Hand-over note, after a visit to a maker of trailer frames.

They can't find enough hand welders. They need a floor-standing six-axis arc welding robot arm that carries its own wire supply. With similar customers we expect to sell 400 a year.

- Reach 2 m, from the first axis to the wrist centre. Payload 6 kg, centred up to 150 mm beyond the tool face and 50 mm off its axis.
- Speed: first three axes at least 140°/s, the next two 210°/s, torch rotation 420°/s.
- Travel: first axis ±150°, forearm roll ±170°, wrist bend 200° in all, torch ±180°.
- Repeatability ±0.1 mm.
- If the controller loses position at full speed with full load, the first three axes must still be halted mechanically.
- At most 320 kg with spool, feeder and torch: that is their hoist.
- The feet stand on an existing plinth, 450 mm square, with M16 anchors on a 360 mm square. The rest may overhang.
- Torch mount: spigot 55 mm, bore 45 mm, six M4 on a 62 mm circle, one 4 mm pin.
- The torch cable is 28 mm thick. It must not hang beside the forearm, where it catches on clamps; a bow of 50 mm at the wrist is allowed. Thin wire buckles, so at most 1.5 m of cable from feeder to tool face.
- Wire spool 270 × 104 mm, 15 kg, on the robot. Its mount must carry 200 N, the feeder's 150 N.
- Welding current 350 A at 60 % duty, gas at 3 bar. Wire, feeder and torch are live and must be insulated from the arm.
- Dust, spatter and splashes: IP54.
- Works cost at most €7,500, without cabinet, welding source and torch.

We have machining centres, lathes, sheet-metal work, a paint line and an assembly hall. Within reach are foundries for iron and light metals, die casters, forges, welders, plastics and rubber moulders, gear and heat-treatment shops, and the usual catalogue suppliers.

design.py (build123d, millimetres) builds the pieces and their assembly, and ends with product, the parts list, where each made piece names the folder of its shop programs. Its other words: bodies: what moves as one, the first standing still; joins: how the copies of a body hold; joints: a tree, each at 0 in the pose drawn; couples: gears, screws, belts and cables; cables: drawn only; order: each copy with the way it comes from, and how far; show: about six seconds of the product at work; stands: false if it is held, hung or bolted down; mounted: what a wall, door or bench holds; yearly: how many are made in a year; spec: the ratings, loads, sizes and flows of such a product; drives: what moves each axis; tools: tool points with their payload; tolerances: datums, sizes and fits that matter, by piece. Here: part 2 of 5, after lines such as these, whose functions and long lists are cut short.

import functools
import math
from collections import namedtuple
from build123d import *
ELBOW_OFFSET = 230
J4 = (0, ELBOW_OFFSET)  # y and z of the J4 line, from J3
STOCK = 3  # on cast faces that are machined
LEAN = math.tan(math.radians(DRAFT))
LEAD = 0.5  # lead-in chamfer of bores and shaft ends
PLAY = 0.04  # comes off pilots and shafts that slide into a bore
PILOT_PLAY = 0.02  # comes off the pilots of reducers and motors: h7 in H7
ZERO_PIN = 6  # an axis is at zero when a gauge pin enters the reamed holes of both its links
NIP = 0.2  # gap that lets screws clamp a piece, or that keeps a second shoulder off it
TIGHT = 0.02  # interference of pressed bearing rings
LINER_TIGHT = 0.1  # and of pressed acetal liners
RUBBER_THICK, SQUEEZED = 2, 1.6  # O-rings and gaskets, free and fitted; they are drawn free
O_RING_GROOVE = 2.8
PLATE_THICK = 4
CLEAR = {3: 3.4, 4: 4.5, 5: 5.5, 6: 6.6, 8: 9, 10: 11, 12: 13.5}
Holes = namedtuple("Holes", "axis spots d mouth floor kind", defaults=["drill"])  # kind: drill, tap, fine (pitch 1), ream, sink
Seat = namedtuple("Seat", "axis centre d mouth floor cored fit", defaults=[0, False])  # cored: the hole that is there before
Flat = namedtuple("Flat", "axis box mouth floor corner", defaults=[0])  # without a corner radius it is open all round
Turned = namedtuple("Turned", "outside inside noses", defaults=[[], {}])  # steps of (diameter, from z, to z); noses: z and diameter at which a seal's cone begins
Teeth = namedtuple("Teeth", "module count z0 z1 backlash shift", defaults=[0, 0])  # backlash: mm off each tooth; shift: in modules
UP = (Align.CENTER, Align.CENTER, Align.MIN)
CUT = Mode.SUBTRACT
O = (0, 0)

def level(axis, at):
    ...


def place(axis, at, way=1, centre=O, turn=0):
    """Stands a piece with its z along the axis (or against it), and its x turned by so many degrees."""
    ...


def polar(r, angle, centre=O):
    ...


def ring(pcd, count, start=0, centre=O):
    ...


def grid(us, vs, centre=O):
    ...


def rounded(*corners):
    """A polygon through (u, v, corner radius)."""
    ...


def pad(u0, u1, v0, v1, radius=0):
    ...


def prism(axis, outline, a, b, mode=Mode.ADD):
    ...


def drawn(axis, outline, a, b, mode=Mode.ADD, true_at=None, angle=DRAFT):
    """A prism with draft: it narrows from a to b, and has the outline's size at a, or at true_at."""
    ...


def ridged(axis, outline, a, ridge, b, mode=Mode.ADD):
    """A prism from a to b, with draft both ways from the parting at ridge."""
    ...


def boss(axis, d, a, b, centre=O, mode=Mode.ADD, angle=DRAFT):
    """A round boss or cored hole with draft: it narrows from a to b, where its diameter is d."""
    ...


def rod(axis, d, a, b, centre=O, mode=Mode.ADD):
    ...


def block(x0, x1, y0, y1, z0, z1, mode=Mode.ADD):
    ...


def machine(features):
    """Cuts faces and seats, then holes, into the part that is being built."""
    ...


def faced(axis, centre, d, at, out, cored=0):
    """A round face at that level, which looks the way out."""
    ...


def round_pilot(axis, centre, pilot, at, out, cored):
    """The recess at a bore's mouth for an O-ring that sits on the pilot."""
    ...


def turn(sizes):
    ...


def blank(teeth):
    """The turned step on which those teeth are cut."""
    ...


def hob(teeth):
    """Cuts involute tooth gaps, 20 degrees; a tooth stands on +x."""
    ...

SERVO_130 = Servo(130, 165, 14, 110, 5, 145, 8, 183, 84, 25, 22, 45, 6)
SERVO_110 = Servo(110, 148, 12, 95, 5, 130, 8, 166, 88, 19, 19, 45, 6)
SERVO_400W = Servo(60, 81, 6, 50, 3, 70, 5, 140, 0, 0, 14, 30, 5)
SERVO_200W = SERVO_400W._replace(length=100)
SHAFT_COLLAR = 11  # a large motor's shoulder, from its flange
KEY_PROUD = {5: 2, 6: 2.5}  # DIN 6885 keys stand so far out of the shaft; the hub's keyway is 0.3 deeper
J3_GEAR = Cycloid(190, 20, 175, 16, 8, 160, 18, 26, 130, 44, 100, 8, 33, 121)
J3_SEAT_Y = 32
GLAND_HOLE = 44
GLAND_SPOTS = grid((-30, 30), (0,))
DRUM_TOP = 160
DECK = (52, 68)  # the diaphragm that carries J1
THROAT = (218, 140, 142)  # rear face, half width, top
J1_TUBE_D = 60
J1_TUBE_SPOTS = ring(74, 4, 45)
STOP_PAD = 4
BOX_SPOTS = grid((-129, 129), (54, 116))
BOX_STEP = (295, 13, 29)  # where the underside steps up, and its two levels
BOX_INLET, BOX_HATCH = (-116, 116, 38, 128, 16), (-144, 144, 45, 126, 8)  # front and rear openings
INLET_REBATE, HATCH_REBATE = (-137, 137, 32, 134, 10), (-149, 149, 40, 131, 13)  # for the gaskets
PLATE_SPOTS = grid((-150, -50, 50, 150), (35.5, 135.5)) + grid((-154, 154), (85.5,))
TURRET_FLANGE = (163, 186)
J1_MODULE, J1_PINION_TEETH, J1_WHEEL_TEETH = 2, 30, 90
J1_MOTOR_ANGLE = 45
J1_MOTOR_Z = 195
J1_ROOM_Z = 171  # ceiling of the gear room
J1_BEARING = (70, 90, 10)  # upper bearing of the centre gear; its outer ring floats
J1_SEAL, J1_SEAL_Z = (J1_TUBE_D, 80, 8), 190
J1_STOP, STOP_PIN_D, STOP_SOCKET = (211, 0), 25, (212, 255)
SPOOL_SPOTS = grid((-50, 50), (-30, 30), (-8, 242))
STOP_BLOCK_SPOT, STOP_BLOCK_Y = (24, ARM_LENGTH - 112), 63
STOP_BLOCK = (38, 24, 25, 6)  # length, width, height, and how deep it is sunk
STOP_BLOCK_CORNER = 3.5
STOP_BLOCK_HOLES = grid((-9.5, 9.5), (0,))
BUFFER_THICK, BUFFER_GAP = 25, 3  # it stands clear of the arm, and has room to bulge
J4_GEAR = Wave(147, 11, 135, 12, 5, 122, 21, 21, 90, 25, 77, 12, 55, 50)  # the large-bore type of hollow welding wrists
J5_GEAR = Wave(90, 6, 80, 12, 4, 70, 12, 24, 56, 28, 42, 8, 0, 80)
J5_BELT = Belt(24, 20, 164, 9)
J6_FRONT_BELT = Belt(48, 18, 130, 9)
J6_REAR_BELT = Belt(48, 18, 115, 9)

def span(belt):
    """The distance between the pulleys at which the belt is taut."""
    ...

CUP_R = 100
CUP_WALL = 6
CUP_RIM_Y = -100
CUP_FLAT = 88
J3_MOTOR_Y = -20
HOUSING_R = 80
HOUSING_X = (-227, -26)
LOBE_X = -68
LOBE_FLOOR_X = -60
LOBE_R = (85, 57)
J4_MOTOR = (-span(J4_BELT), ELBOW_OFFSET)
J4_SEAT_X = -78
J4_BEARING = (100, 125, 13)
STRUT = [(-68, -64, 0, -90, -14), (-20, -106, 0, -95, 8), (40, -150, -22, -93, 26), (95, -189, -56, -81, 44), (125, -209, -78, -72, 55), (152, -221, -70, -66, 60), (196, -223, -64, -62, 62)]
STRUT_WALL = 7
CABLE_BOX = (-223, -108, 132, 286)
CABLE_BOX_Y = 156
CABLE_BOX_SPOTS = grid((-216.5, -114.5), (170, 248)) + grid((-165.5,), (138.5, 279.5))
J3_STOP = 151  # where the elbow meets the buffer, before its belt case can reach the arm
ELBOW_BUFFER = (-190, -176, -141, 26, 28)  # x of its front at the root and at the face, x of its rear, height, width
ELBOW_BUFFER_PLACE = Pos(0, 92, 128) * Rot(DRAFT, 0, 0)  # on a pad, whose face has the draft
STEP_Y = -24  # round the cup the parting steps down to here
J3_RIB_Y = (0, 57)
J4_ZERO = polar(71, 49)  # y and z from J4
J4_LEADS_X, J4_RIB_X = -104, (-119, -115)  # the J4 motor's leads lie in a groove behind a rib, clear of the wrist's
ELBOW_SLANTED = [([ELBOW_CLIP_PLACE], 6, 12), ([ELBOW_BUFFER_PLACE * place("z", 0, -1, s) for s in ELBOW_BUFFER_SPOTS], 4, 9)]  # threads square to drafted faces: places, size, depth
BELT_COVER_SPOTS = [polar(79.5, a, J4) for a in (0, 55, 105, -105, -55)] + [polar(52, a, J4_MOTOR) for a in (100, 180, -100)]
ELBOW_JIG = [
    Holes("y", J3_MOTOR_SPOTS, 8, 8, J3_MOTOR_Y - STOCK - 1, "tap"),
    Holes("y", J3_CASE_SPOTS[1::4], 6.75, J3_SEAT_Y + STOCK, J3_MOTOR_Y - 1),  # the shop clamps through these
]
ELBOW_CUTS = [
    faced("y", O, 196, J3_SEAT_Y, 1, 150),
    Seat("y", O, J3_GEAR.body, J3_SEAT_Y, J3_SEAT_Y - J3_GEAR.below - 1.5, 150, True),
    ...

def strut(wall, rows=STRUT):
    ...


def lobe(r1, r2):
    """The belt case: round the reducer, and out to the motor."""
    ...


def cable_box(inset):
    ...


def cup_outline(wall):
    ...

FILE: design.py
@functools.cache
def elbow_casting():
    front, rear = HOUSING_X[0] - STOCK, HOUSING_X[1] + STOCK
    with BuildPart() as elbow:
        add(strut(0))
        rod("x", 2 * HOUSING_R, front, LOBE_X + 1, J4)
        prism("x", Pos(*J4) * Rot(0, 0, 155) * pad(HOUSING_R - 2.5, HOUSING_R + 1, -25, 25), front, -205, CUT)  # flat beside the seam
        with Locations(place("x", LOBE_X - 22, 1, J4)):  # blend into the belt case
            Cone(HOUSING_R - 0.5, LOBE_R[0] - 0.3, 25, align=UP)
        with BuildPart() as belt_case:
            prism("x", lobe(*LOBE_R), LOBE_X - 10, rear)
            split(bisect_by=Plane((LOBE_X, J4_MOTOR[0] - LOBE_R[1], 0), z_dir=(1, LEAN, 0)))
            fillet(belt_case.faces().sort_by(Axis.X)[0].edges(), 4)
        drawn("y", cup_outline(0), J3_MOTOR_Y, CUP_RIM_Y, true_at=CUP_RIM_Y)
        revolve(rounded((0, J3_MOTOR_Y - 1, 0), (CUP_R + 1, J3_MOTOR_Y - 1, 0), (95.7, 0, 0), (95, J3_SEAT_Y + STOCK, 0), (0, J3_SEAT_Y + STOCK, 0)), Axis.Y)
        drawn("y", cable_box(0), 30, CABLE_BOX_Y + STOCK, true_at=CABLE_BOX_Y)
        for x in (-186, -114):  # two pads for loads on the elbow
            with BuildPart():
                ridged("y", pad(x - 0.5, x + 22.5, ELBOW_OFFSET + 30, ELBOW_OFFSET + 87), -63, 0, 63)
                prism("z", pad(x - 1, x + 23, -62, 62, 9), ELBOW_OFFSET, ELBOW_OFFSET + 90, Mode.INTERSECT)
        boss("y", 70, -70, -88, (-129, 78))  # boss of the core plug
        ridged("y", pad(-50, 26, 80, 102, 4), -46, STEP_Y, 4)
        root, _, back, _, wide = ELBOW_BUFFER
        _, middle, seat = ELBOW_BUFFER_PLACE.position
        drawn("y", pad(root - 1, back + 1, seat, seat + 12, 1), 40, middle + wide / 2 + 1, true_at=middle)  # pad of the buffer, from the strut's wall
        stop = STOP_BLOCK_SPOT[0] + STOP_BLOCK[0] / 2 + BUFFER_THICK
        with BuildPart():  # rib that meets the whole face of the buffer, and leans on hub and strut
            drawn("y", Rot(0, 0, J3_STOP) * rounded((stop, -56, 0), (stop, -123, 2), (146, -79, 8), (108, -20, 3), (80, -20, 0)), *J3_RIB_Y, true_at=STOP_BLOCK_Y - STOP_BLOCK[2])
            drawn("y", Rot(0, 0, J3_STOP) * rounded((stop - 44, -88, 0), (stop + 4, -106, 0), (stop + 4, -56, 0)), J3_RIB_Y[0], J3_SEAT_Y - 2)  # its toe passes under the buffer
            prism("x", rounded((J3_RIB_Y[0], 108, 0), (30, 146, 0), (J3_RIB_Y[0], 146, 0)), -120, 20, CUT)
        ridged("y", rounded((-44, -84, 0), (-22, -122, 7), (0, -90, 0)), -36, STEP_Y, -12)  # lugs under the cup
        ridged("y", rounded((4, -90, 0), (10, -113, 3), (36, -113, 3), (50, -78, 0)), -36, STEP_Y, -12)
        drawn("y", cup_outline(CUP_WALL), CUP_RIM_Y - 1, J3_MOTOR_Y - STOCK, CUT)
        with BuildPart(mode=CUT):  # relief round the motor's seat; it stops short of the cup's flat
            revolve(rounded((77, J3_MOTOR_Y - STOCK - 1, 0), (92, J3_MOTOR_Y - STOCK - 1, 0), (91.5, J3_MOTOR_Y + 0.5, 0), (77.5, J3_MOTOR_Y + 0.5, 0)), Axis.Y)
            block(-CUP_R, CUP_R, CUP_RIM_Y, 0, CUP_FLAT - CUP_WALL - 2, CUP_R, CUT)
        boss("y", SERVO_110.pilot - 2 * STOCK, 0, J3_MOTOR_Y - 2 * STOCK, mode=CUT)
        boss("y", 112, 20, J3_MOTOR_Y + 12, mode=CUT)
        boss("y", J3_GEAR.body - 2 * STOCK, J3_SEAT_Y + 2 * STOCK, 8, mode=CUT)
        rod("y", 200, J3_SEAT_Y + STOCK, 60, mode=CUT)
        prism("x", pad(-80, -36, -5, 50, 14), -112, -70, CUT)  # from the strut into the cup
        with BuildPart(mode=CUT):  # inside the strut
            add(strut(STRUT_WALL, STRUT[1:]))
            rod("y", 2 * 97, J3_MOTOR_Y - 5, 60, mode=CUT)
            block(J4_SEAT_X - 16, 0, -100, 100, 140, 300, CUT)
            block(-240, -205, -100, 100, 145, 300, CUT)
        # inside the J4 housing
        for d, a, b in ((2 * (HOUSING_R - 7), -205, J4_RIB_X[0]), (124, *J4_RIB_X), (2 * (HOUSING_R - 7), J4_RIB_X[1], J4_SEAT_X - 16)):
            rod("x", d, a, b, J4, CUT)
        with BuildPart(mode=CUT):  # the rib stops short of the cable box
            rod("x", 2 * (HOUSING_R - 7), *J4_RIB_X, J4)
            block(-200, 0, -100, 42, 100, 400, CUT)
        rod("x", J4_GEAR.body - 2 * STOCK, front - 1, rear, J4, CUT)
        boss("x", J4_GEAR.flange + 1, rear + 1, J4_SEAT_X + STOCK, J4, CUT, 0.5)
        drawn("x", lobe(73.3, 47.2), rear + 1, LOBE_FLOOR_X + 2, CUT, LOBE_FLOOR_X + 2, 0.5)
        prism("x", Pos(*J4_MOTOR) * pad(-33, 40, -31.5, 31.5, 4), J4_RIB_X[1], LOBE_FLOOR_X + 3, CUT)  # the motor slides in this window
        drawn("y", cable_box(13), 30, CABLE_BOX_Y + 10, CUT, CABLE_BOX_Y)
        with BuildPart(mode=CUT):
            drawn("y", cable_box(6), 40, CABLE_BOX_Y - 13, true_at=CABLE_BOX_Y)
            block(-240, -100, 0, 200, 100, CABLE_BOX[2] + 11, CUT)  # the floor is 15 thick over the buffer
            rod("x", 2 * HOUSING_R + 1, -240, -205, J4, CUT)
        rod("y", 20, -HOUSING_R - 1, -60, (J4_LEADS_X, ELBOW_OFFSET), CUT)  # for the leads of the J4 motor
    return elbow.part


def make_elbow_housing():
    with BuildPart() as elbow:
        add(elbow_casting())
        machine(ELBOW_JIG + ELBOW_CUTS)
        for places, size, depth in ELBOW_SLANTED:
            with Locations(*places):
                Cylinder(size / 2, 2 * depth, mode=CUT)
    return elbow.part


# ---------------------------------------------------------------- forearm (origin at the wrist centre)
NOSE_R = 57
BEAM_RISE = 12.5  # degrees
FOREARM_HALF = 86
FOREARM_RIM = 11
FOREARM_REAR = 534
ROOT_X = (755, 789)  # the flange on J4
ROOT_SPIGOT = (96, 4)
ROOT_SPOTS = [polar(69, q + s * a) for q in (90, 270) for s in (1, -1) for a in (30, 52)]
ROOT_DOWEL = polar(70, 229)
FAR_BEAM_Y, FAR_HUB_Y, NEAR_BEAM_Y = 67, 52, -75  # the wrist passes them with 3 mm or more
SIDE_FLOOR = 53  # of the belt pockets
J5_SEAT_Y = 66
J6_PLATE_Y = -56
J5_BELT_ANGLE, J6_FRONT_ANGLE, J6_REAR_ANGLE = 12, 12.5, 6
J5_MOTOR = polar(span(J5_BELT), J5_BELT_ANGLE)
IDLER = polar(span(J6_FRONT_BELT), J6_FRONT_ANGLE)
J6_MOTOR = polar(span(J6_REAR_BELT), J6_REAR_ANGLE, IDLER)
WRIST_PLATE_SLOTS = grid((-45, 45), (-20, 20))
IDLER_SLOTS = ring(50, 4, 45)
J5_CASE_SPOTS = ring(J5_GEAR.pcd, J5_GEAR.count, 15)
J5_BEARING = (50, 65, 7)
J5_BEARING_Y = -77
J5_ZERO, J5_ZERO_PIN = (42, 0), 4  # the gauge pin goes from inside the fork through the wrist's lug
LEAD_HOLE = (28, 58)  # diameter and z of the way into the motor room
BULKHEAD = (FOREARM_REAR - 8, FOREARM_REAR + 10)  # closes the motor room behind, down to the tunnel's roof
TUNNEL_ROOF, ROOM_FLOOR = 33, 39


def beam_outline(inset=0):
    """The side of the forearm: round the wrist, up the beam, over the motors."""
    top = lambda x: NOSE_R / math.cos(math.radians(BEAM_RISE)) + x * math.tan(math.radians(BEAM_RISE))
    low = lambda x: top(x) - 2 * top(0)
    nose = [polar(NOSE_R * math.sqrt(2), BEAM_RISE + a) for a in (135, 225)]
    outline = rounded((*nose[1], NOSE_R - 1), (335, low(335), 170), (447, -30, 40), (FOREARM_REAR, -30, 16), (FOREARM_REAR, 117, 50), (322, top(322), 480), (*nose[0], NOSE_R - 1))
    return Face(outline.outer_wire().offset_2d(-inset)) if inset else outline


def on_rim(points, inset):
    edge = beam_outline(inset).outer_wire()
    return [tuple(edge.closest_points(Vertex(u, v, 0))[0])[:2] for u, v in points]


COVER_SPOTS = on_rim([(38, 62), (145, 85), (262, 109), (409, 115), (524, 83), (441, -21), (320, 8), (177, -18), (58, -42), (-52, -13)], 6)
FOREARM_JIG = [Holes("y", [(508, 52), (508, 78)], 8.5, SIDE_FLOOR, -SIDE_FLOOR - 1)]  # under the covers; the shop clamps through these
FOREARM_CUTS = [
    *[Flat("y", (-62, FOREARM_REAR + 4, -62, 130), s * (FOREARM_HALF + STOCK), s * FOREARM_HALF) for s in (1, -1)],
    *[Holes("y", COVER_SPOTS, 4, s * FOREARM_HALF, s * (FOREARM_HALF - 8), "tap") for s in (1, -1)],
    Seat("y", O, J5_GEAR.flange + 1, J5_SEAT_Y + 8, J5_SEAT_Y, 60),
    Seat("y", O, J5_GEAR.body, J5_SEAT_Y, FAR_HUB_Y - 1, 60, True),
    Holes("y", J5_CASE_SPOTS, 4, J5_SEAT_Y, J5_SEAT_Y - 9, "tap"),
    Flat("y", (J5_MOTOR[0] - 57, J5_MOTOR[0] + 57, J5_MOTOR[1] - 32, J5_MOTOR[1] + 32), J5_SEAT_Y + STOCK, J5_SEAT_Y, 6),
    Holes("y", [(J5_MOTOR[0] + u, J5_MOTOR[1] + v) for u, v in WRIST_PLATE_SLOTS], 4, J5_SEAT_Y, J5_SEAT_Y - 9, "tap"),
    Holes("y", [J5_ZERO], J5_ZERO_PIN, J5_SEAT_Y, FAR_HUB_Y - 1, "ream"),
    Seat("y", O, J5_BEARING[1], -FOREARM_HALF, NEAR_BEAM_Y + 1, 52, True),  # the ring floats lengthwise: the reducer locates the wrist
    Flat("y", (J6_MOTOR[0] - 57, J6_MOTOR[0] + 57, J6_MOTOR[1] - 32, J6_MOTOR[1] + 32), J6_PLATE_Y - STOCK, J6_PLATE_Y, 6),
    Holes("y", [(J6_MOTOR[0] + u, J6_MOTOR[1] + v) for u, v in WRIST_PLATE_SLOTS], 4, J6_PLATE_Y, J6_PLATE_Y + 11, "tap"),
    faced("y", IDLER, 74, J6_PLATE_Y, -1),
    Holes("y", [(IDLER[0] + u, IDLER[1] + v) for u, v in IDLER_SLOTS], 4, J6_PLATE_Y, J6_PLATE_Y + 7, "tap"),
    faced("x", O, 2 * HOUSING_R + 4, ROOT_X[1], 1, 80),
    Seat("x", O, ROOT_SPIGOT[0], ROOT_X[1], ROOT_X[1] - ROOT_SPIGOT[1] - 1, 80, True),
    Holes("x", ROOT_SPOTS, CLEAR[6], ROOT_X[1], ROOT_X[0] - 1),
    Holes("x", [J4_ZERO], ZERO_PIN, ROOT_X[1], ROOT_X[0] - 1, "ream"),
    Holes("x", [ROOT_DOWEL], 6, ROOT_X[1], ROOT_X[1] - 12, "ream"),
]


def root_section(wall):
    """The cross-shaped tube behind the motors."""
    with BuildSketch() as section:
        Circle(56 - 1.8 * wall)
        w, ridge, r = 27 - wall, HOUSING_R - 0.3 - wall, 9 - wall / 2
        h = ridge - LEAN * w
        add(rounded((-w, -h, r), (0, -ridge, 0), (w, -h, r), (w, h, r), (0, ridge, 0), (-w, h, r)))
    return section.face()


@functools.cache
def forearm_outside():
    """It parts at y = 0; the belt pockets and the holes of J5 draw with it."""
    side = FOREARM_HALF + STOCK
    with BuildPart() as belly:
        with BuildSketch(level("x", 190)):
            Ellipse(FOREARM_HALF - 1, 92)
            Rectangle(200, 200, align=(Align.MIN, Align.CENTER), mode=Mode.INTERSECT)
        extrude(amount=FOREARM_REAR + 20 - 190)
        split(bisect_by=Plane((FOREARM_REAR + 15, 0, 0), z_dir=(-1, -LEAN, 0)))
        fillet(belly.faces().sort_by(Axis.X)[-1].edges().filter_by(GeomType.LINE, reverse=True), 12)
        drawn("y", rounded((199, 21, 0), (337, -96, 50), (560, -96, 0), (560, 21, 0)), 0, 100, Mode.INTERSECT)  # it reaches forward to take in the torch cable's slack
        mirror(about=Plane.XZ)
    with BuildPart() as cheeks:  # raised sides of the tube
        ridged("y", rounded((561, -36.5, 33), (ROOT_X[0] + 7, -36.5, 0), (ROOT_X[0] + 7, 36.5, 0), (561, 36.5, 33)), -72, 0, 72)
        fillet([e for e in cheeks.edges() if abs(e.center().Y) > 71 and e.center().X < ROOT_X[0]], 7)
    with BuildPart() as forearm:
        for way in (1, -1):
            drawn("y", beam_outline(), 0, way * side, true_at=way * FOREARM_HALF)
        add(belly.part)
        prism("x", root_section(0), FOREARM_REAR - 5, ROOT_X[0] + 1)
        add(cheeks.part)
        revolve(rounded((ROOT_X[0], 0, 0), (ROOT_X[0], HOUSING_R, 3), (ROOT_X[1] + STOCK, HOUSING_R, 0), (ROOT_X[1] + STOCK, 0, 0)), Axis.X)
        # belt pockets under the covers
        pocket, posts = beam_outline(FOREARM_RIM), [pad(u - 8, u + 8, -28, 28, 2) for u in (-46, 48)]
        with BuildPart(mode=CUT):
            drawn("y", pocket, side + 1, SIDE_FLOOR, true_at=FOREARM_HALF)
            prism("z", rounded((-80, 0, 0), (194, 0, 0), (194, SIDE_FLOOR, 0), (152, FAR_BEAM_Y + 6, 0), (-80, FAR_BEAM_Y + 6, 0)), -100, 150, CUT)
            for post in posts:
                drawn("y", Pos(*J5_MOTOR) * post, 40, J5_SEAT_Y + STOCK, CUT, J5_SEAT_Y + STOCK)
        with BuildPart(mode=CUT):
            drawn("y", pocket, -side - 1, -SIDE_FLOOR, true_at=-FOREARM_HALF)
            prism("z", rounded((-80, 0, 0), (194, 0, 0), (194, -SIDE_FLOOR, 0), (147, NEAR_BEAM_Y - 6, 0), (-80, NEAR_BEAM_Y - 6, 0)), -100, 150, CUT)
            boss("y", 80, -40, -side - 2, mode=CUT)
            boss("y", 68, -40, J6_PLATE_Y - STOCK, IDLER, CUT)
            for post in posts:
                drawn("y", Pos(*J6_MOTOR) * post, -40, J6_PLATE_Y - STOCK, CUT, J6_PLATE_Y - STOCK)
        boss("y", J5_GEAR.body - 2 * STOCK, side, FAR_HUB_Y - 2, mode=CUT)
        boss("y", 54, -side - 1, NEAR_BEAM_Y + 2, mode=CUT)
        drawn("y", pad(-NOSE_R - 3, -NOSE_R + 8, -22, 22), NEAR_BEAM_Y + 1, 1 - FOREARM_HALF)  # zero mark of J5
        drawn("y", pad(166, 188, 90, 107, 2), 44, 80)  # pad for a cable clamp
    return forearm.part


@functools.cache
def forearm_rooms():
    """What its three cores leave open."""
    with BuildPart() as fork:  # the wrist swings in it, and the torch cable's tunnel opens in the belly
        prism("z", rounded((-80, NEAR_BEAM_Y, 0), (145, NEAR_BEAM_Y, 20), (190, -46, 20), (296, -46, 40), (296, 46, 40), (190, 46, 20), (150, FAR_BEAM_Y, 20), (-80, FAR_BEAM_Y, 0)), -100, 150)
        boss("y", 2 * NOSE_R - 2.2, 70, FAR_HUB_Y, mode=CUT)
        eaves = TUNNEL_ROOF - LEAN * 46
        prism("x", rounded((-46, eaves, 12), (-46, -60, 0), (46, -60, 0), (46, eaves, 12), (0, TUNNEL_ROOF, 0)), 240, BULKHEAD[0] + 4)
        prism("x", rounded((-66, -28, 0), (-58, -81, 46), (58, -81, 46), (66, -28, 0), (0, -26.5, 0)), 250, BULKHEAD[0])
        prism("y", rounded((262, -36, 0), (400, -36, 0), (380, -12, 0), (318, 0, 0), (262, -10, 0)), -68, 68)  # lightens the belly's sides under the beams
    with BuildPart() as tube:
        rod("x", 90, BULKHEAD[0] - 1, ROOT_X[1] + 10)
        block(BULKHEAD[0] - 2, BULKHEAD[1], -50, 50, TUNNEL_ROOF - 1, 50, CUT)
        prism("x", root_section(7), BULKHEAD[1], ROOT_X[0] + 12)
        ridged("y", rounded((570, -29, 26), (ROOT_X[0] + 12, -29, 0), (ROOT_X[0] + 12, 29, 0), (570, 29, 26)), -65, 0, 65)
    with BuildPart() as room:  # of the two wrist motors: it opens only under the covers, and by the hole that the lead bush closes
        ridged("y", rounded((303, ROOM_FLOOR, 6), (BULKHEAD[0], ROOM_FLOOR, 2), (BULKHEAD[0], 111, 42), (303, 118, 6)), -46, 0, 46)
        rod("x", LEAD_HOLE[0], BULKHEAD[0] - 4, BULKHEAD[1], (0, LEAD_HOLE[1]))
        drawn("y", pad(446, 498, 46, 100, 10), 40, 72)  # fingers reach the plugs and their service loops through this window
        for centre, way in ((J5_MOTOR, 1), (J6_MOTOR, -1)):
            drawn("y", Pos(*centre) * pad(-33, 40, -31.5, 31.5, 4), way * 40, way * 78, true_at=way * 70)
    return fork.part, tube.part, room.part


@functools.cache
def forearm_casting():
    with BuildPart() as forearm:
        add(forearm_outside())
        for room in forearm_rooms():
            add(room, mode=CUT)
    return forearm.part


def make_forearm():
    with BuildPart() as forearm:
        add(forearm_casting())
        machine(FOREARM_JIG + FOREARM_CUTS)
    return forearm.part


# ---------------------------------------------------------------- forearm covers (the joint face is y = 0; way: the side they lie on)
COVER_DEPTH = 21
COVER_WALL = 4
COVER_GRIP = 10
COVER_DRAFT = 3
COVER_LAND = 2  # bears on the forearm, outside the gasket's rebate


def cover_cuts(way):
    return [
        Flat("y", (-62, FOREARM_REAR + 4, -62, 130), -way * 2, 0),
        Holes("y", COVER_SPOTS, 8, way * COVER_DEPTH, way * COVER_GRIP, "sink"),
        Holes("y", COVER_SPOTS, CLEAR[4], way * COVER_GRIP, 0),
        Holes("y", [(-42, 2)], 5, way * COVER_DEPTH, way * (COVER_DEPTH - 1.5), "sink"),  # index for zeroing J5
    ]


def cover_body(wall):
    """The near cover's outside, or with a wall the room in it."""
    start = 2 + (wall > 0)
    with BuildPart() as body:
        prism("y", beam_outline(1.1 * wall), start, wall - COVER_DEPTH)
        draft(body.faces().sort_by(Axis.Y)[1:-1], level("y", start), COVER_DRAFT)
        fillet(body.faces().sort_by(Axis.Y)[0].edges(), 7 - wall)
    return body.part


@functools.cache
def cover_casting(way):
    with BuildPart() as cover:
        add(cover_body(0))
        with BuildPart(mode=CUT):
            add(cover_body(COVER_WALL))
            with Locations(*[place("y", 4, -1, s) for s in COVER_SPOTS]):  # screw bosses
                Cone(5.8, 7, COVER_DEPTH + 2, align=UP, mode=CUT)
        if way > 0:
            mirror(about=Plane.XZ, mode=Mode.REPLACE)
    return cover.part


def make_far_cover():
    with BuildPart() as cover:
        add(cover_casting(1))
        prism("y", beam_outline(COVER_LAND), -3, SQUEEZED, CUT)
        machine(cover_cuts(1))
    return cover.part


def make_near_cover():
    with BuildPart() as cover:
        add(cover_casting(-1))
        prism("y", beam_outline(COVER_LAND), 3, -SQUEEZED, CUT)
        machine(cover_cuts(-1))
    return cover.part


# ---------------------------------------------------------------- wrist body (origin at the wrist centre)
WRIST_TOP, WRIST_SHOULDER, WRIST_BOTTOM = -52, -85, -116
LUG_R = 50
LUG_Y = (22, FAR_HUB_Y - 4)
LUG_SEAT_Y = 30
LUG_CAP = 54  # closes the pocket of the screw heads
J5_OUT_Y = J5_SEAT_Y - J5_GEAR.out
J5_OUT_SPOTS = ring(J5_GEAR.out_pcd, J5_GEAR.out_count, 22.5)
J6_MODULE, J6_PINION_TEETH, J6_WHEEL_TEETH = 1, 17, 85
J6_PINION = (0, -J6_MODULE * (J6_PINION_TEETH + J6_WHEEL_TEETH) / 2)
J6_BEARING = (70, 100, 13)
J6_BEARING_Z = -99
J6_ROOM_Z = -63
FLANGE_TOP, GUIDE_TOP = -50, -42  # the flange's upper end, and that of the torch cable's guide in it
CAP_Z = -109
CAP_SPOTS = ring(111, 6)
BEVEL_BOX_SPOTS = grid((-33, 33), (-61, -43))
BEVEL_BOX_FOOT = (40, 8)  # half width and thickness
WRIST_NEAR = NEAR_BEAM_Y + 3
WRIST_INLET = (-69.5, -72)  # x and z of the plug where grease goes in
ZERO_SLOT = 3  # J6 is at zero when a blade lies in the slots of wrist and disc
# The trunnion on the bevel box has to stand on the reducer's axis. A shim under each foot, chosen in steps of 0.01, sets its height.
# The channel only guides the box: its screws are tightened last, when the J5 bearing has centred the trunnion and the box has been slid along y into mesh
BOX_SHIM, CHANNEL_PLAY = 0.3, 0.08
BOX_FOOT_Z = WRIST_TOP + BOX_SHIM
WRIST_CHANNEL = Flat("z", (-BEVEL_BOX_FOOT[0] - CHANNEL_PLAY / 2, BEVEL_BOX_FOOT[0] + CHANNEL_PLAY / 2, -76, -26), WRIST_TOP + STOCK, WRIST_TOP)
WRIST_JIG = [Holes("x", [(0, WRIST_INLET[1])], 5, WRIST_INLET[0], -45), Holes("x", [(0, WRIST_INLET[1])], 6, WRIST_INLET[0], WRIST_INLET[0] + 10, "tap")]
WRIST_CUTS = [
    Flat("z", (-74, 74, -78, 68), WRIST_BOTTOM - STOCK, WRIST_BOTTOM),
    Seat("z", O, 122, WRIST_BOTTOM, CAP_Z, 86),
    Seat("z", O, J6_BEARING[1], CAP_Z, J6_BEARING_Z + J6_BEARING[2], 86, True),
    Seat("z", O, 94, J6_BEARING_Z + J6_BEARING[2], J6_ROOM_Z, 44),
    Seat("z", O, 72, J6_ROOM_Z, J6_ROOM_Z + 8.3, 44, True),  # lip seal
    Holes("z", CAP_SPOTS, 4, CAP_Z, CAP_Z + 9, "tap"),
    Seat("z", J6_PINION, 24, WRIST_TOP, -79.5),
    Holes("z", BEVEL_BOX_SPOTS, 4, WRIST_TOP, WRIST_TOP - 9, "tap"),
    Seat("y", O, J5_GEAR.body + 3, LUG_Y[1], J5_OUT_Y + 3),
    Seat("y", O, J5_GEAR.output, J5_OUT_Y + 3, J5_OUT_Y, 0, True),
    Holes("y", J5_OUT_SPOTS, CLEAR[5], J5_OUT_Y, LUG_SEAT_Y - 1),
    faced("y", O, LUG_CAP + 6, LUG_Y[0], -1),
    Seat("y", O, LUG_CAP, LUG_Y[0], LUG_SEAT_Y, 0, True),
    Holes("y", [J5_ZERO], J5_ZERO_PIN, LUG_Y[1], LUG_Y[0] - 3, "ream"),
    Flat("z", (58, 74, -ZERO_SLOT / 2, ZERO_SLOT / 2), WRIST_BOTTOM, WRIST_BOTTOM + 2, ZERO_SLOT / 2 - 0.01),
]


def wrist_section(z, half, near, far):
    return Pos(0, 0, z) * rounded((-half, near, 40), (half, near, 40), (half, far, 26), (-half, far, 26))


@functools.cache
def wrist_casting():
    with BuildPart() as wrist:
        bottom = WRIST_BOTTOM - STOCK  # the parting
        rows = [(bottom, 70.7, 64), (WRIST_SHOULDER, 70, 63.3), (-66, 62, 55), (-61, 60, LUG_Y[1] - 0.6), (WRIST_TOP, 58, LUG_Y[1] - 0.8)]  # z, half width, far face
        loft([wrist_section(z, half, WRIST_NEAR + LEAN * (z - bottom), far) for z, half, far in rows], ruled=True)
        drawn("z", rounded((-47, -70, 30), (47, -70, 30), (47, -29, 4), (-47, -29, 4)), WRIST_TOP - 1, WRIST_TOP + STOCK)
        with BuildPart():  # lug on the J5 reducer
            foot, top = LUG_R + LEAN * 66, LUG_R - LEAN * LUG_R
            prism("y", rounded((-foot, -66, 0), (foot, -66, 0), (top, LUG_R, LUG_R - 1), (-top, LUG_R, LUG_R - 1)), 0, 60)
            drawn("z", pad(-60, 60, LUG_Y[0] - STOCK, LUG_Y[1] + 0.2), -66, LUG_R + 1, Mode.INTERSECT)
        with Locations(place("z", WRIST_SHOULDER, 1, (WRIST_INLET[0] + 7, 0))):  # boss of the grease inlet
            Cone(7.2, 6.5, WRIST_INLET[1] - WRIST_SHOULDER + 6, align=UP)
        boss("z", 87, bottom - 1, J6_ROOM_Z - STOCK, mode=CUT)
        boss("z", 55, J6_ROOM_Z - STOCK - 1, GUIDE_TOP + 3, mode=CUT)
    return wrist.part


def make_wrist_body():
    with BuildPart() as wrist:
        add(wrist_casting())
        machine([WRIST_CHANNEL] + WRIST_CUTS + WRIST_JIG)
    return wrist.part


# ---------------------------------------------------------------- turned pieces and gears
J1_TUBE_TOP, J1_TUBE_BORE = J1_SEAL_Z + 10, 53
J1_TUBE = Turned([(84, DECK[0] - 5, DECK[0]), (J1_TUBE_D - PLAY, DECK[0], J1_TUBE_TOP)], [(J1_TUBE_BORE, DECK[0] - 5, J1_TUBE_TOP)], {J1_TUBE_TOP: 56})
# An acetal liner keeps the harness off the tube from end to end, and covers its rim with a bell mouth.
J1_BELL = 14
J1_LINER = Turned([(J1_TUBE_BORE + LINER_TIGHT, DECK[0] - 5, J1_TUBE_TOP), (80, J1_TUBE_TOP, J1_TUBE_TOP + J1_BELL)], [(49, DECK[0] - 5, J1_TUBE_TOP + J1_BELL)])
J1_TUBE_CUTS = [Holes("z", J1_TUBE_SPOTS, CLEAR[5], DECK[0] - 5, DECK[0] + 1)]
J1_BACKLASH, J6_BACKLASH = 0.03, 0.005  # the two meshes lose 0.04 and 0.03 mm at the wire's tip
J1_WHEEL_Z = 149
J1_WHEEL_CUT = Teeth(J1_MODULE, J1_WHEEL_TEETH, 0, 18, J1_BACKLASH)
J1_HUB = (J1_ROOM_Z - J1_WHEEL_Z, J1_ROOM_Z - J1_WHEEL_Z + J1_BEARING[2])
J1_WHEEL = Turned([blank(J1_WHEEL_CUT), (76, J1_WHEEL_CUT.z1, J1_HUB[0]), (J1_BEARING[0] + TIGHT, *J1_HUB)], [(72, 0, 4.5), (63, 4.5, J1_HUB[1])])
J1_WHEEL_PCD = 88
J1_WHEEL_CUTS = [Holes("z", ring(J1_WHEEL_PCD, 6), 11, J1_WHEEL_CUT.z1, 12, "sink"), Holes("z", ring(J1_WHEEL_PCD, 6), CLEAR[6], 12, -1)]
J1_PINION_Z = J1_MOTOR_Z - SHAFT_COLLAR - 36
J1_PINION_CUT = Teeth(J1_MODULE, J1_PINION_TEETH, 0, 21, J1_BACKLASH)
J1_PINION = Turned([blank(J1_PINION_CUT), (40, J1_PINION_CUT.z1, 36)], [(SERVO_130.shaft, 0, 36)])
J1_PINION_TURN = J1_MOTOR_ANGLE + 180 + 180 / J1_PINION_TEETH
STOP_PIN_TIP = 146
STOP_PIN = Turned([(20, STOP_PIN_TIP, TURRET_FLANGE[0]), (STOP_PIN_D + 2 * TIGHT, TURRET_FLANGE[0], STOP_SOCKET[1] - LEAD)])
STOP_PIN_CUTS = [Holes("z", [O], 8, STOP_PIN_TIP, STOP_PIN_TIP + 10, "tap")]
STOP_BLOCK_SEAT = 5  # of the screw heads
STOP_BLOCK_CUTS = [Holes("z", STOP_BLOCK_HOLES, 14, STOP_BLOCK[2], STOP_BLOCK_SEAT, "sink"), Holes("z", STOP_BLOCK_HOLES, CLEAR[8], STOP_BLOCK_SEAT, -STOP_BLOCK[3] - 1)]

J4_OUT_X = J4_SEAT_X - J4_GEAR.out
J4_SHAFT = Turned([(98, -3, 111), (J4_BEARING[0] + TIGHT, 111, 124), (108, 124, 126), (2 * HOUSING_R, 126, 138), (ROOT_SPIGOT[0] - PLAY, 138, 138 + ROOT_SPIGOT[1])],
                  [(J4_GEAR.output, -3, 0), (57, 0, 10), (88, 10, 138 + ROOT_SPIGOT[1])])
J4_SHAFT_CUTS = [
    Holes("z", ring(J4_GEAR.out_pcd, J4_GEAR.out_count, 15), CLEAR[5], 0, 11),
    Holes("z", ROOT_SPOTS, 6, 138, 125, "tap"),
    *[Holes("z", [(-y, z)], d, 138, 125, "ream") for (y, z), d in ((J4_ZERO, ZERO_PIN), (ROOT_DOWEL, 6))],
    Flat("x", (-22, 22, 66, 108), -50, -35, 10),  # the wrist's leads go in here
]
BELT_COVER_THICK = 5
J4_LINER = Turned([(80, -5, 0), (J4_GEAR.bore - 2, 0, 70)], [(50, -5, 70)])  # it lines the fast input shaft, and comes out short of the feeder
J4_LINER_SPOTS = ring(67, 4, 45)
J4_LINER_CUTS = [Holes("z", J4_LINER_SPOTS, CLEAR[4], -5, 1)]

IDLER_BEARING = (10, 30, 14)
IDLER_CIRCLIP = (31.4, 1.3, 1.2)  # DIN 472 for a 30 bore: groove, its width, the ring's thickness
IDLER_COLLAR = 3.5  # the hub stands so far behind the bearing, and carries that groove
IDLER_FOOT = 4
IDLER_SEAT = Turned([(66, 0, IDLER_FOOT), (14, IDLER_FOOT, 14), (IDLER_BEARING[0], 14, 27.8)])
SLOT = 2  # motor plates and idler slide so far each way

IDLER_SEAT_CUTS = [*[Flat("z", (u - 2.25 - SLOT, u + 2.25 + SLOT, v - 2.25, v + 2.25), IDLER_FOOT, -0.5, 2.2) for u, v in IDLER_SLOTS], Holes("z", [O], 5, 27.8, 17.8, "tap")]

BEVEL_BOX_Y = (WRIST_NEAR, -28)
BEVEL_BOX_R = 26
MITRE = Teeth(1.25, 20, 10, 21)  # z from the cones' apex to the front and to the back of the hub
SHIM = 0.5  # behind each mitre gear; chosen at assembly, to set their mesh
END_WASHER = (4.3, 13, 1.5)  # an end screw clamps all that sits on each shaft, so that the keys have no play
# At J6's peak of 40 N m the cross bearing carries 0.9 kN of its static 1.96, and the pinion's lower one 2.3 of 2.85.
CROSS_BEARING, CROSS_BEARING_Z = (10, 26, 8), MITRE.z1 + SHIM  # z from the mitres' apex
NEEDLE_BEARING = (8, 12, 8)  # carries the cross shaft's tail, and closes the box
CIRCLIP = (27.2, 1.3, 1.2)  # DIN 472 for a 26 bore: groove, its width, the ring's thickness
PINION_BEARING = (15, 32, 9)
PINION_BEARING_Z = (-MITRE.z1 - SHIM - PINION_BEARING[2], WRIST_TOP)
SPACER = Turned([(19, 0, PINION_BEARING_Z[0] - PINION_BEARING_Z[1] - PINION_BEARING[2])], [(15.2, 0, PINION_BEARING_Z[0] - PINION_BEARING_Z[1] - PINION_BEARING[2])])
SPACER_Z = (PINION_BEARING_Z[1] + PINION_BEARING[2], PINION_BEARING_Z[1] - SPACER.outside[0][2])  # between the bearings, and under them
TRUNNION_PILOT, TRUNNION_SPOTS = 30, ring(41, 4, 45)
TRUNNION = Turned([(TRUNNION_PILOT - PILOT_PLAY, -4, 0), (J5_BEARING[0] + TIGHT, 0, 12), (54, 12, 14)], [(22, -4, SHIM), (CROSS_BEARING[1], SHIM, 14)])
CIRCLIP_Z = SHIM + CROSS_BEARING[2]
TRUNNION_CUTS = [Holes("z", TRUNNION_SPOTS, 6, 14, 8.5, "sink"), Holes("z", TRUNNION_SPOTS, CLEAR[3], 8.5, -1)]
BEVEL_ROOM_Y = -37
RING_SHIM = (22, PINION_BEARING[1], 0.5)  # over the upper pinion bearing's outer ring; chosen at assembly, to leave the end play
END_PLAY = 0.05
PINION_SHOULDER_Z = RING_SHIM[2] + END_PLAY - MITRE.z1 - SHIM
BEVEL_BOX_JIG = [Holes("z", [J6_PINION], 6, BEVEL_BOX_R, 13, "tap")]  # grease outlet
BEVEL_BOX_CUTS = [
    Seat("z", J6_PINION, PINION_BEARING[1] + 2 * O_RING_GROOVE, BOX_FOOT_Z, WRIST_TOP + SQUEEZED),  # its O-ring also closes the gap between the shims
    Seat("z", J6_PINION, PINION_BEARING[1], WRIST_TOP + SQUEEZED, PINION_SHOULDER_Z, 0, True),  # the outer rings slide in; the mitres' thrust goes down to the wrist body
    Seat("z", J6_PINION, 28, PINION_SHOULDER_Z, -8),
    Holes("z", BEVEL_BOX_SPOTS, 4.8, BOX_FOOT_Z, WRIST_TOP + BEVEL_BOX_FOOT[1] + 1),
    round_pilot("y", O, TRUNNION_PILOT, BEVEL_BOX_Y[0], -1, 0),
    Seat("y", O, TRUNNION_PILOT, BEVEL_BOX_Y[0] + SQUEEZED, BEVEL_ROOM_Y, 0, True),
    Holes("y", TRUNNION_SPOTS, 3, BEVEL_BOX_Y[0], BEVEL_BOX_Y[0] + 9, "tap"),
    Seat("y", O, NEEDLE_BEARING[1] - TIGHT, BEVEL_BOX_Y[1], BEVEL_ROOM_Y - 1, 0, True),
]
FLAT = 4.5  # flat for a set screw, from the axis of a 10 mm shaft
KEY = 3  # width and height, DIN 6885 A on a 10 mm shaft
KEY_FLOOR, KEYWAY_TOP = 3.2, 6.4  # both levels from the shaft's axis
MITRE_KEY, PULLEY_KEY = (10.5, 20.5), (30.5, 44.5)  # their ends, from the mitres' apex
key_seat = lambda a, b: Flat("x", (-KEY / 2, KEY / 2, a - 0.05, b + 0.05), -5.1, -KEY_FLOOR, KEY / 2 - 0.01)
CROSS_HUB = (CROSS_BEARING_Z + CROSS_BEARING[2], 46)  # of the cross pulley
CROSS_SHAFT = Turned([(NEEDLE_BEARING[0] - 0.01, -21, 7), (13, 7, MITRE.z0), (CROSS_BEARING[0] + 0.01, MITRE.z0, CROSS_HUB[1] - NIP)])
CROSS_SHAFT_CUTS = [key_seat(*MITRE_KEY), key_seat(*PULLEY_KEY), Holes("z", [O], 4, CROSS_HUB[1] - NIP, CROSS_HUB[1] - 8, "tap")]
J6_SHIFT = 0.4  # thickens the pinion's teeth, and leaves their roots above its journal
PINION_SHAFT_CUT = Teeth(J6_MODULE, J6_PINION_TEETH, -78, SPACER_Z[1], J6_BACKLASH, J6_SHIFT)
PINION_SHAFT = Turned([blank(PINION_SHAFT_CUT), (PINION_BEARING[0] + 0.01, SPACER_Z[1], -MITRE.z1 - NIP), (10.01, -MITRE.z1 - NIP, -MITRE.z0 - NIP)])  # k5 in the bearings
PINION_SHAFT_CUTS = [key_seat(-MITRE_KEY[1], -8), Holes("z", [O], 4, -MITRE.z0 - NIP, -MITRE.z0 - 8, "tap")]
CROSS_TURN = 270
PINION_TURN = CROSS_TURN + 180 / MITRE.count
RING_TURN = (270 + ((90 - PINION_TURN) * J6_PINION_TEETH + 180) / J6_WHEEL_TEETH) % (360 / J6_WHEEL_TEETH)  # a gap faces the pinion's tooth
RING_PCD = 60
RING_GEAR_CUT = Teeth(J6_MODULE, J6_WHEEL_TEETH, -77, -65, J6_BACKLASH, -J6_SHIFT)
RING_SCREW_Z = -70
RING_GEAR = Turned([(78, -86, RING_GEAR_CUT.z0), blank(RING_GEAR_CUT)], [(J6_BEARING[0] + PILOT_PLAY, -86, NIP - 80), (51, NIP - 80, RING_SCREW_Z), (68, RING_SCREW_Z, RING_GEAR_CUT.z1)])
RING_GEAR_CUTS = [Holes("z", ring(RING_PCD, 6), CLEAR[4], RING_SCREW_Z, -81)]
J6_UPPER_SEAL, J6_LOWER_SEAL = (50, 72, 8), (75, 90, 8)
# The tool face is that of hollow welding wrists: spigot 55, bore 45, six M4 and a pin.
FLANGE_Z, FLANGE_BORE, FLANGE_NOSE = -123, 45, 47.5
TOOL_SPOTS = ring(62, 6)
TOOL_PIN = polar(31, 15)
FLANGE = Turned([(55 - PLAY, FLANGE_Z - 3, FLANGE_Z), (J6_LOWER_SEAL[0], FLANGE_Z, -103), (78, -103, J6_BEARING_Z), (J6_BEARING[0], J6_BEARING_Z, -80), (J6_UPPER_SEAL[0], -80, FLANGE_TOP)],
                [(FLANGE_BORE, FLANGE_Z - 3, FLANGE_TOP)], {FLANGE_Z: 70.5, FLANGE_TOP: FLANGE_NOSE})
# An acetal guide with a bell mouth covers the flange's rim, and turns with the torch cable; it passes through the upper seal.
J6_BELL = 5
GUIDE_END = FLANGE_TOP - 28
GUIDE_BEAD = (FLANGE_BORE + 0.7, GUIDE_END, GUIDE_END + 4)  # it snaps into the flange, and keeps the guide when cold has loosened its fit
BEAD_GROOVE = (FLANGE_BORE + 1, GUIDE_END - 0.3, 4.5)  # diameter, z and width
J6_GUIDE = Turned([GUIDE_BEAD, (FLANGE_BORE + LINER_TIGHT, GUIDE_BEAD[2], FLANGE_TOP), (FLANGE_NOSE, FLANGE_TOP, GUIDE_TOP)], [(36, GUIDE_END, GUIDE_TOP)], {GUIDE_END: FLANGE_BORE - 0.6})
FLANGE_CUTS = [
    Holes("z", TOOL_SPOTS, 4, FLANGE_Z, FLANGE_Z + 10, "tap"),
    Holes("z", [TOOL_PIN], 4, FLANGE_Z, FLANGE_Z + 5, "ream"),
    Holes("z", ring(RING_PCD, 6, RING_TURN), 4, -80, -88, "tap"),
]
BEARING_CAP = Turned([(121.6, WRIST_BOTTOM, CAP_Z - NIP), (J6_BEARING[1] - PLAY, CAP_Z - NIP, J6_BEARING_Z)], [(J6_LOWER_SEAL[1], WRIST_BOTTOM, -107), (82, -107, -103), (90, -103, J6_BEARING_Z)])
CAP_GROOVE = (J6_BEARING[1] - 2 * SQUEEZED, -104)  # floor diameter and z of the O-ring's groove
BEARING_CAP_CUTS = [Holes("z", CAP_SPOTS, 8, WRIST_BOTTOM, WRIST_BOTTOM + 4, "sink"), Holes("z", CAP_SPOTS, CLEAR[4], WRIST_BOTTOM + 4, CAP_Z + 1)]
DISC_THICK = 19
# The disc's lower face repeats the flange's, turned by 30 degrees to clear the disc's own screws.
SENSOR_SPOTS = ring(62, 6, 30)
SENSOR_PIN = polar(31, 45)  # the torch goes on one way only
INSULATING_DISC = Turned([(55 - PLAY, -DISC_THICK - 3, -DISC_THICK), (87, -DISC_THICK, 0)], [(45, -DISC_THICK - 3, -3.3), (55, -3.3, 0)])
INSULATING_DISC_CUTS = [
    Holes("z", TOOL_SPOTS, 7.6, -DISC_THICK - 3, -12, "sink"),  # these graze the spigot
    Holes("z", TOOL_SPOTS, CLEAR[4], -12, 1),
    Holes("z", SENSOR_SPOTS, 4, -DISC_THICK, -DISC_THICK + 12, "tap"),
    Holes("z", [SENSOR_PIN], 4, -DISC_THICK, -DISC_THICK + 5, "ream"),
    Holes("z", [TOOL_PIN], 4, 0, -6, "ream"),
    Flat("z", (39, 48, -ZERO_SLOT / 2, ZERO_SLOT / 2), 0, -3, ZERO_SLOT / 2 - 0.01),
]


def turned_piece(sizes, cuts=(), teeth=None):
    with BuildPart() as piece:
        turn(sizes)
        if teeth:
            hob(teeth)
        machine(cuts)
    return piece.part


def keyway(servo, z0, z1):
    block(0, servo.shaft / 2 + KEY_PROUD[servo.key] + 0.3, -servo.key / 2, servo.key / 2, z0, z1, CUT)


def make_j1_tube():
    return turned_piece(J1_TUBE, J1_TUBE_CUTS)


def belled_piece(sizes, radius):
    """A turned liner whose bore opens at the top by that radius."""
    (bore, _, top), = sizes.inside
    with BuildPart() as piece:
        turn(sizes)
        with BuildSketch(Plane.XZ):
            add(pad(0, bore / 2 + radius, top - radius, top + 1))
            with Locations((bore / 2 + radius, top - radius)):
                Circle(radius, mode=CUT)
        revolve(axis=Axis.Z, mode=CUT)
    return piece.part


def make_j1_liner():
    return belled_piece(J1_LINER, J1_BELL)


def make_j6_guide():
    return belled_piece(J6_GUIDE, J6_BELL)


def make_j1_centre_gear():
    return turned_piece(J1_WHEEL, J1_WHEEL_CUTS, J1_WHEEL_CUT)


def make_j1_pinion():
    with BuildPart() as pinion:
        turn(J1_PINION)
        hob(J1_PINION_CUT)
        keyway(SERVO_130, -1, 40)
    return pinion.part


def make_j4_shaft():
    return turned_piece(J4_SHAFT, J4_SHAFT_CUTS)


def make_j4_liner():
    return turned_piece(J4_LINER, J4_LINER_CUTS)


def make_idler_seat():
    return turned_piece(IDLER_SEAT, IDLER_SEAT_CUTS)


def make_trunnion():
    with BuildPart() as trunnion:
        turn(TRUNNION)
        rod("z", CIRCLIP[0], CIRCLIP_Z, CIRCLIP_Z + CIRCLIP[1], mode=CUT)
        machine(TRUNNION_CUTS)
    return trunnion.part


def make_pinion_spacer():
    return turned_piece(SPACER)


def make_stop_pin():
    return turned_piece(STOP_PIN, STOP_PIN_CUTS)


def stop_block_outline():
    length, width = ((size - NIP) / 2 for size in STOP_BLOCK[:2])
    return pad(-length, length, -width, width, STOP_BLOCK_CORNER + LEAD)


def make_stop_block():
    with BuildPart() as stop:
        prism("z", stop_block_outline(), -STOP_BLOCK[3], STOP_BLOCK[2])
        machine(STOP_BLOCK_CUTS)
    return stop.part


def make_cross_shaft():
    return turned_piece(CROSS_SHAFT, CROSS_SHAFT_CUTS)


def make_pinion_shaft():
    return turned_piece(PINION_SHAFT, PINION_SHAFT_CUTS, PINION_SHAFT_CUT)


def make_ring_gear():
    return turned_piece(RING_GEAR, RING_GEAR_CUTS, RING_GEAR_CUT)


def make_tool_flange():
    d, z, width = BEAD_GROOVE
    with BuildPart() as flange:
        turn(FLANGE)
        rod("z", d, z, z + width, mode=CUT)
        machine(FLANGE_CUTS)
    return flange.part


def ring_groove(d, z):
    revolve(Plane.XZ * pad(d / 2, d / 2 + RUBBER_THICK, z - O_RING_GROOVE / 2, z + O_RING_GROOVE / 2), Axis.Z, mode=CUT)


def make_bearing_cap():
    with BuildPart() as cap:
        turn(BEARING_CAP)
        ring_groove(*CAP_GROOVE)
        machine(BEARING_CAP_CUTS)
    return cap.part


def make_insulating_disc():
    return turned_piece(INSULATING_DISC, INSULATING_DISC_CUTS)


def bevel_box_outline():
    r, (foot, thick) = BEVEL_BOX_R, BEVEL_BOX_FOOT
    top = WRIST_TOP + thick
    return rounded((-foot, BOX_FOOT_Z, 0), (foot, BOX_FOOT_Z, 0), (foot, top, 0), (r, top, 0), (r, r, r - 1), (-r, r, r - 1), (-r, top, 0), (-foot, top, 0))


def make_bevel_box():
    with BuildPart() as box:
        prism("y", bevel_box_outline(), *BEVEL_BOX_Y)
        machine(BEVEL_BOX_CUTS + BEVEL_BOX_JIG)
    return box.part


# ---------------------------------------------------------------- sheet pieces
GASKET_PLAY = 0.5  # round a gasket in its rebate
SOCKETS = grid((-80, -16), (85.5,))  # power and signals, upright, with room for their levers
SOCKET_HOLES, SOCKET_FLANGE = grid((-16, 16), (-41.5, 41.5)), 4  # heavy-duty housing, size 10B
SOCKET_SPOTS = [(y + u, z + v) for y, z in SOCKETS for u, v in SOCKET_HOLES]
EARTH_STUD, GLAND_PLATE_EARTH = (-126, 105), (90, 100)
BASE_GLANDS = grid((-80, -23, 34), (83,))  # J1 and J2 motors, upper motors, welding
GLAND_PLATE_TAPS = [Holes("z", [(y + v, z + u) for y, z in BASE_GLANDS for u, v in GLAND_SPOTS], 4, PLATE_THICK, -1, "tap"), Holes("z", [GLAND_PLATE_EARTH], 5, PLATE_THICK, -1, "tap")]
BOARD = (92, 62, 1.6)
BOARD_HOLES = grid((-41, 41), (-26, 26))
BOARD_RADIUS = 2
BOARD_PLUG = (-37, 0)
CELL_HOLDERS = grid((-13,), (10, -10))  # plus pins of two AA holders
HOLDER_PEGS = [(x + u, y + v) for x, y in CELL_HOLDERS for u, v in ((2.75, 6), (49.25, -6))]
BOARD_CENTRE = (88, 85.5)
# The board is on the back of a door: the cells are changed with all else in place, and a hand reaches glands and terminals
DOOR, DOORWAY = (118, 87, 5), (98, 67, 3)
DOOR_SPOTS = grid((-53.5, 53.5), (-25.5, 25.5), BOARD_CENTRE)
STANDOFF = 8
BOARD_SPOTS = [(BOARD_CENTRE[0] + u, BOARD_CENTRE[1] + v) for u, v in BOARD_HOLES]
CONNECTOR_PLATE_TAPS = [Holes("z", SOCKET_SPOTS + DOOR_SPOTS, 4, PLATE_THICK, -1, "tap"), Holes("z", [EARTH_STUD], 5, PLATE_THICK, -1, "tap")]
DOOR_TAPS = [Holes("z", BOARD_SPOTS, 3, PLATE_THICK, -1, "tap")]
BELT_COVER_TAPS = [Holes("z", [(u, v + ELBOW_OFFSET) for u, v in J4_LINER_SPOTS], 4, BELT_COVER_THICK, -1, "tap")]
MOTOR_PLATE_THICK = 5
SMALL_MOTOR_SPOTS = ring(SERVO_400W.pcd, 4, 45)
MOTOR_PLATE_TAPS = [Holes("z", SMALL_MOTOR_SPOTS, 5, MOTOR_PLATE_THICK, -1, "tap")]
ELBOW_GLAND = (-165.5, 209)
CABLE_BOX_COVER_TAPS = [Holes("z", [(ELBOW_GLAND[0] + u, ELBOW_GLAND[1] + v) for u, v in GLAND_SPOTS], 4, PLATE_THICK, -1, "tap")]
SPOOL = (200, 370)  # x and z of its axis
SPOOL_BRACKET_THICK, SPOOL_BRACKET_BEND = 6, 10
GUIDE_X = (247, 347)
GUIDE_Z = 565
GUIDE_REACH = 100
GUIDE = (300, -294)
FEEDER_BRACKET_THICK = 5
FEEDER_BRACKET_Y = (-132, -20)
FEEDER_BRACKET_Z = (36, 110)
FEEDER_BRACKET_END = 200
FEEDER = (154, 0)
FEEDER_FEET = grid((-16, 28), (-60, -34))
FEEDER_THREAD = 15
BUSH = (8.8, 8, 22, 3)  # sleeve and collar of the bushes that keep the live feeder's screws off its bracket; they reach 3 into the shelf
FEEDER_SPOTS = [(FEEDER[0] + u, FEEDER[1] + v) for u, v in FEEDER_FEET]
SHELF = (56, 239, -100, 30)
SHELF_THICK = 4
SHELF_TOP = FEEDER_BRACKET_Z[1] + SHELF_THICK
VALVE = (72, -28)
VALVE_SPOTS = grid((0,), (-8, 8), VALVE)
SHELF_CUTS = [Holes("z", FEEDER_SPOTS, BUSH[0] + 0.4, SHELF_THICK, -1), Holes("z", VALVE_SPOTS, CLEAR[4], SHELF_THICK, -1)]


def pierced(outline, *holes):
    """An outline with holes: (centres, diameter) or (centres, diameter, travel of a slot along x)."""
    with BuildSketch() as flat:
        add(outline)
        for spots, d, *travel in holes:
            with Locations(*spots):
                if travel:
                    SlotCenterToCenter(travel[0], d, mode=CUT)
                else:
                    Circle(d / 2, mode=CUT)
    return flat.face()


def sheet_piece(flat, thick, taps=()):
    with BuildPart() as piece:
        prism("z", flat, 0, thick)
        machine(taps)
    return piece.part


def connector_plate_flat():
    with BuildSketch() as flat:
        add(pierced(pad(-161, 161, 30.5, 140.5, 6), (PLATE_SPOTS, CLEAR[4])))
        with Locations(*SOCKETS):
            RectangleRounded(35, 65, 3, mode=CUT)
        with Locations(BOARD_CENTRE):
            RectangleRounded(*DOORWAY, mode=CUT)
    return flat.face()


def door_flat(frame=False):
    with BuildSketch() as flat:
        with Locations(BOARD_CENTRE):
            RectangleRounded(*DOOR)
            if frame:
                RectangleRounded(*DOORWAY, mode=CUT)
    return pierced(flat.face(), (DOOR_SPOTS, CLEAR[4]))


def make_battery_door():
    return sheet_piece(door_flat(), PLATE_THICK, DOOR_TAPS)


def make_battery_door_gasket():
    return sheet_piece(door_flat(frame=True), RUBBER_THICK)


def make_connector_plate():
    return sheet_piece(connector_plate_flat(), PLATE_THICK, CONNECTOR_PLATE_TAPS)


def gland_plate_flat():
    return pierced(pad(-THROAT[1], THROAT[1], BOX_STEP[1], THROAT[2], 4), (BOX_SPOTS, CLEAR[6]), (BASE_GLANDS, GLAND_HOLE))


def make_gland_plate():
    return sheet_piece(gland_plate_flat(), PLATE_THICK, GLAND_PLATE_TAPS)


def box_gasket_flat(rebate, opening):
    u0, u1, v0, v1, radius = rebate
    return Face(pad(u0 + GASKET_PLAY, u1 - GASKET_PLAY, v0 + GASKET_PLAY, v1 - GASKET_PLAY, radius - GASKET_PLAY).outer_wire(), [pad(*opening).outer_wire()])


def inlet_gasket_flat():
    return pierced(box_gasket_flat(INLET_REBATE, BOX_INLET), (BOX_SPOTS, CLEAR[6]))


def make_gland_plate_gasket():
    return sheet_piece(inlet_gasket_flat(), RUBBER_THICK)


def make_connector_plate_gasket():
    return sheet_piece(box_gasket_flat(HATCH_REBATE, BOX_HATCH), RUBBER_THICK)


def stop_pad_flat():
    return rounded((-199, 146, 1), (-199, DRUM_TOP, 1), (-225, DRUM_TOP, 1), (-225, 152, 1))


def make_stop_pad():
    return sheet_piece(stop_pad_flat(), STOP_PAD)


def box_shim_flat():
    """One foot's shim, about the middle between its screws."""
    x, y = BEVEL_BOX_SPOTS[-1][0], sum(s[1] for s in BEVEL_BOX_SPOTS) / 4
    return pierced(pad(21 - x, BEVEL_BOX_FOOT[0] - 1 - x, -17, 17, 2), ([(0, v - y) for _, v in BEVEL_BOX_SPOTS[:2]], 4.8))


def make_box_shim():
    return sheet_piece(box_shim_flat(), BOX_SHIM)


def belt_cover_flat():
    return pierced(lobe(*LOBE_R), (BELT_COVER_SPOTS, CLEAR[4]), ([J4], J4_LINER.outside[1][0] + 0.3))


def make_belt_cover():
    return sheet_piece(belt_cover_flat(), BELT_COVER_THICK, BELT_COVER_TAPS)


def cable_box_cover_flat():
    return pierced(cable_box(0), (CABLE_BOX_SPOTS, CLEAR[4]), ([ELBOW_GLAND], GLAND_HOLE))


def make_cable_box_cover():
    return sheet_piece(cable_box_cover_flat(), PLATE_THICK, CABLE_BOX_COVER_TAPS)


def elbow_gasket_flat(outside, opening, spots):
    return pierced(Face(outside.outer_wire(), [opening.outer_wire()]), (spots, CLEAR[4]))


def make_belt_cover_gasket():
    return sheet_piece(elbow_gasket_flat(lobe(*LOBE_R), lobe(74, 48), BELT_COVER_SPOTS), RUBBER_THICK)


def make_cable_box_gasket():
    return sheet_piece(elbow_gasket_flat(cable_box(0), cable_box(13), CABLE_BOX_SPOTS), RUBBER_THICK)


def j4_plate_flat():
    half = [(43, 33, 3), (8, 44.5, 3), (-8, 44.5, 3), (-33, 32, 4)]  # its wing covers the window in which the motor slides
    return pierced(rounded(*half, *[(u, -v, r) for u, v, r in half[::-1]]), ([O], SERVO_400W.pilot + 0.1), (grid((0,), (-39, 39)), CLEAR[5], 2 * SLOT))


def make_j4_motor_plate():
    return sheet_piece(j4_plate_flat(), MOTOR_PLATE_THICK, MOTOR_PLATE_TAPS)


def wrist_plate_flat():
    return pierced(pad(-54, 54, -30, 30, 6), ([O], SERVO_200W.pilot + 0.1), (WRIST_PLATE_SLOTS, CLEAR[4], 2 * SLOT))


def make_wrist_motor_plate():
    return sheet_piece(wrist_plate_flat(), MOTOR_PLATE_THICK, MOTOR_PLATE_TAPS)


def make_cover_gasket():
    return sheet_piece(gasket_flat(), RUBBER_THICK)


def gasket_flat():
    with BuildSketch() as flat:
        add(beam_outline(COVER_LAND + GASKET_PLAY))
        add(beam_outline(FOREARM_RIM), mode=CUT)
        with Locations(*COVER_SPOTS):
            Circle(CLEAR[4] / 2, mode=CUT)
    return flat.face()


def spool_bracket_web():
    top = GUIDE_Z - SPOOL_BRACKET_THICK - SPOOL_BRACKET_BEND
    return pierced(rounded((-80, 193, 12), (92, 193, 70), (240, 345, 40), (GUIDE_X[1], 500, 20), (GUIDE_X[1], top, 0), (GUIDE_X[0], top, 0), (GUIDE_X[0], 532, 10),
                           (140, 420, 40), (50, 291, 50), (-80, 291, 12)), (SPOOL_SPOTS, CLEAR[10]), ([SPOOL], CLEAR[12]))
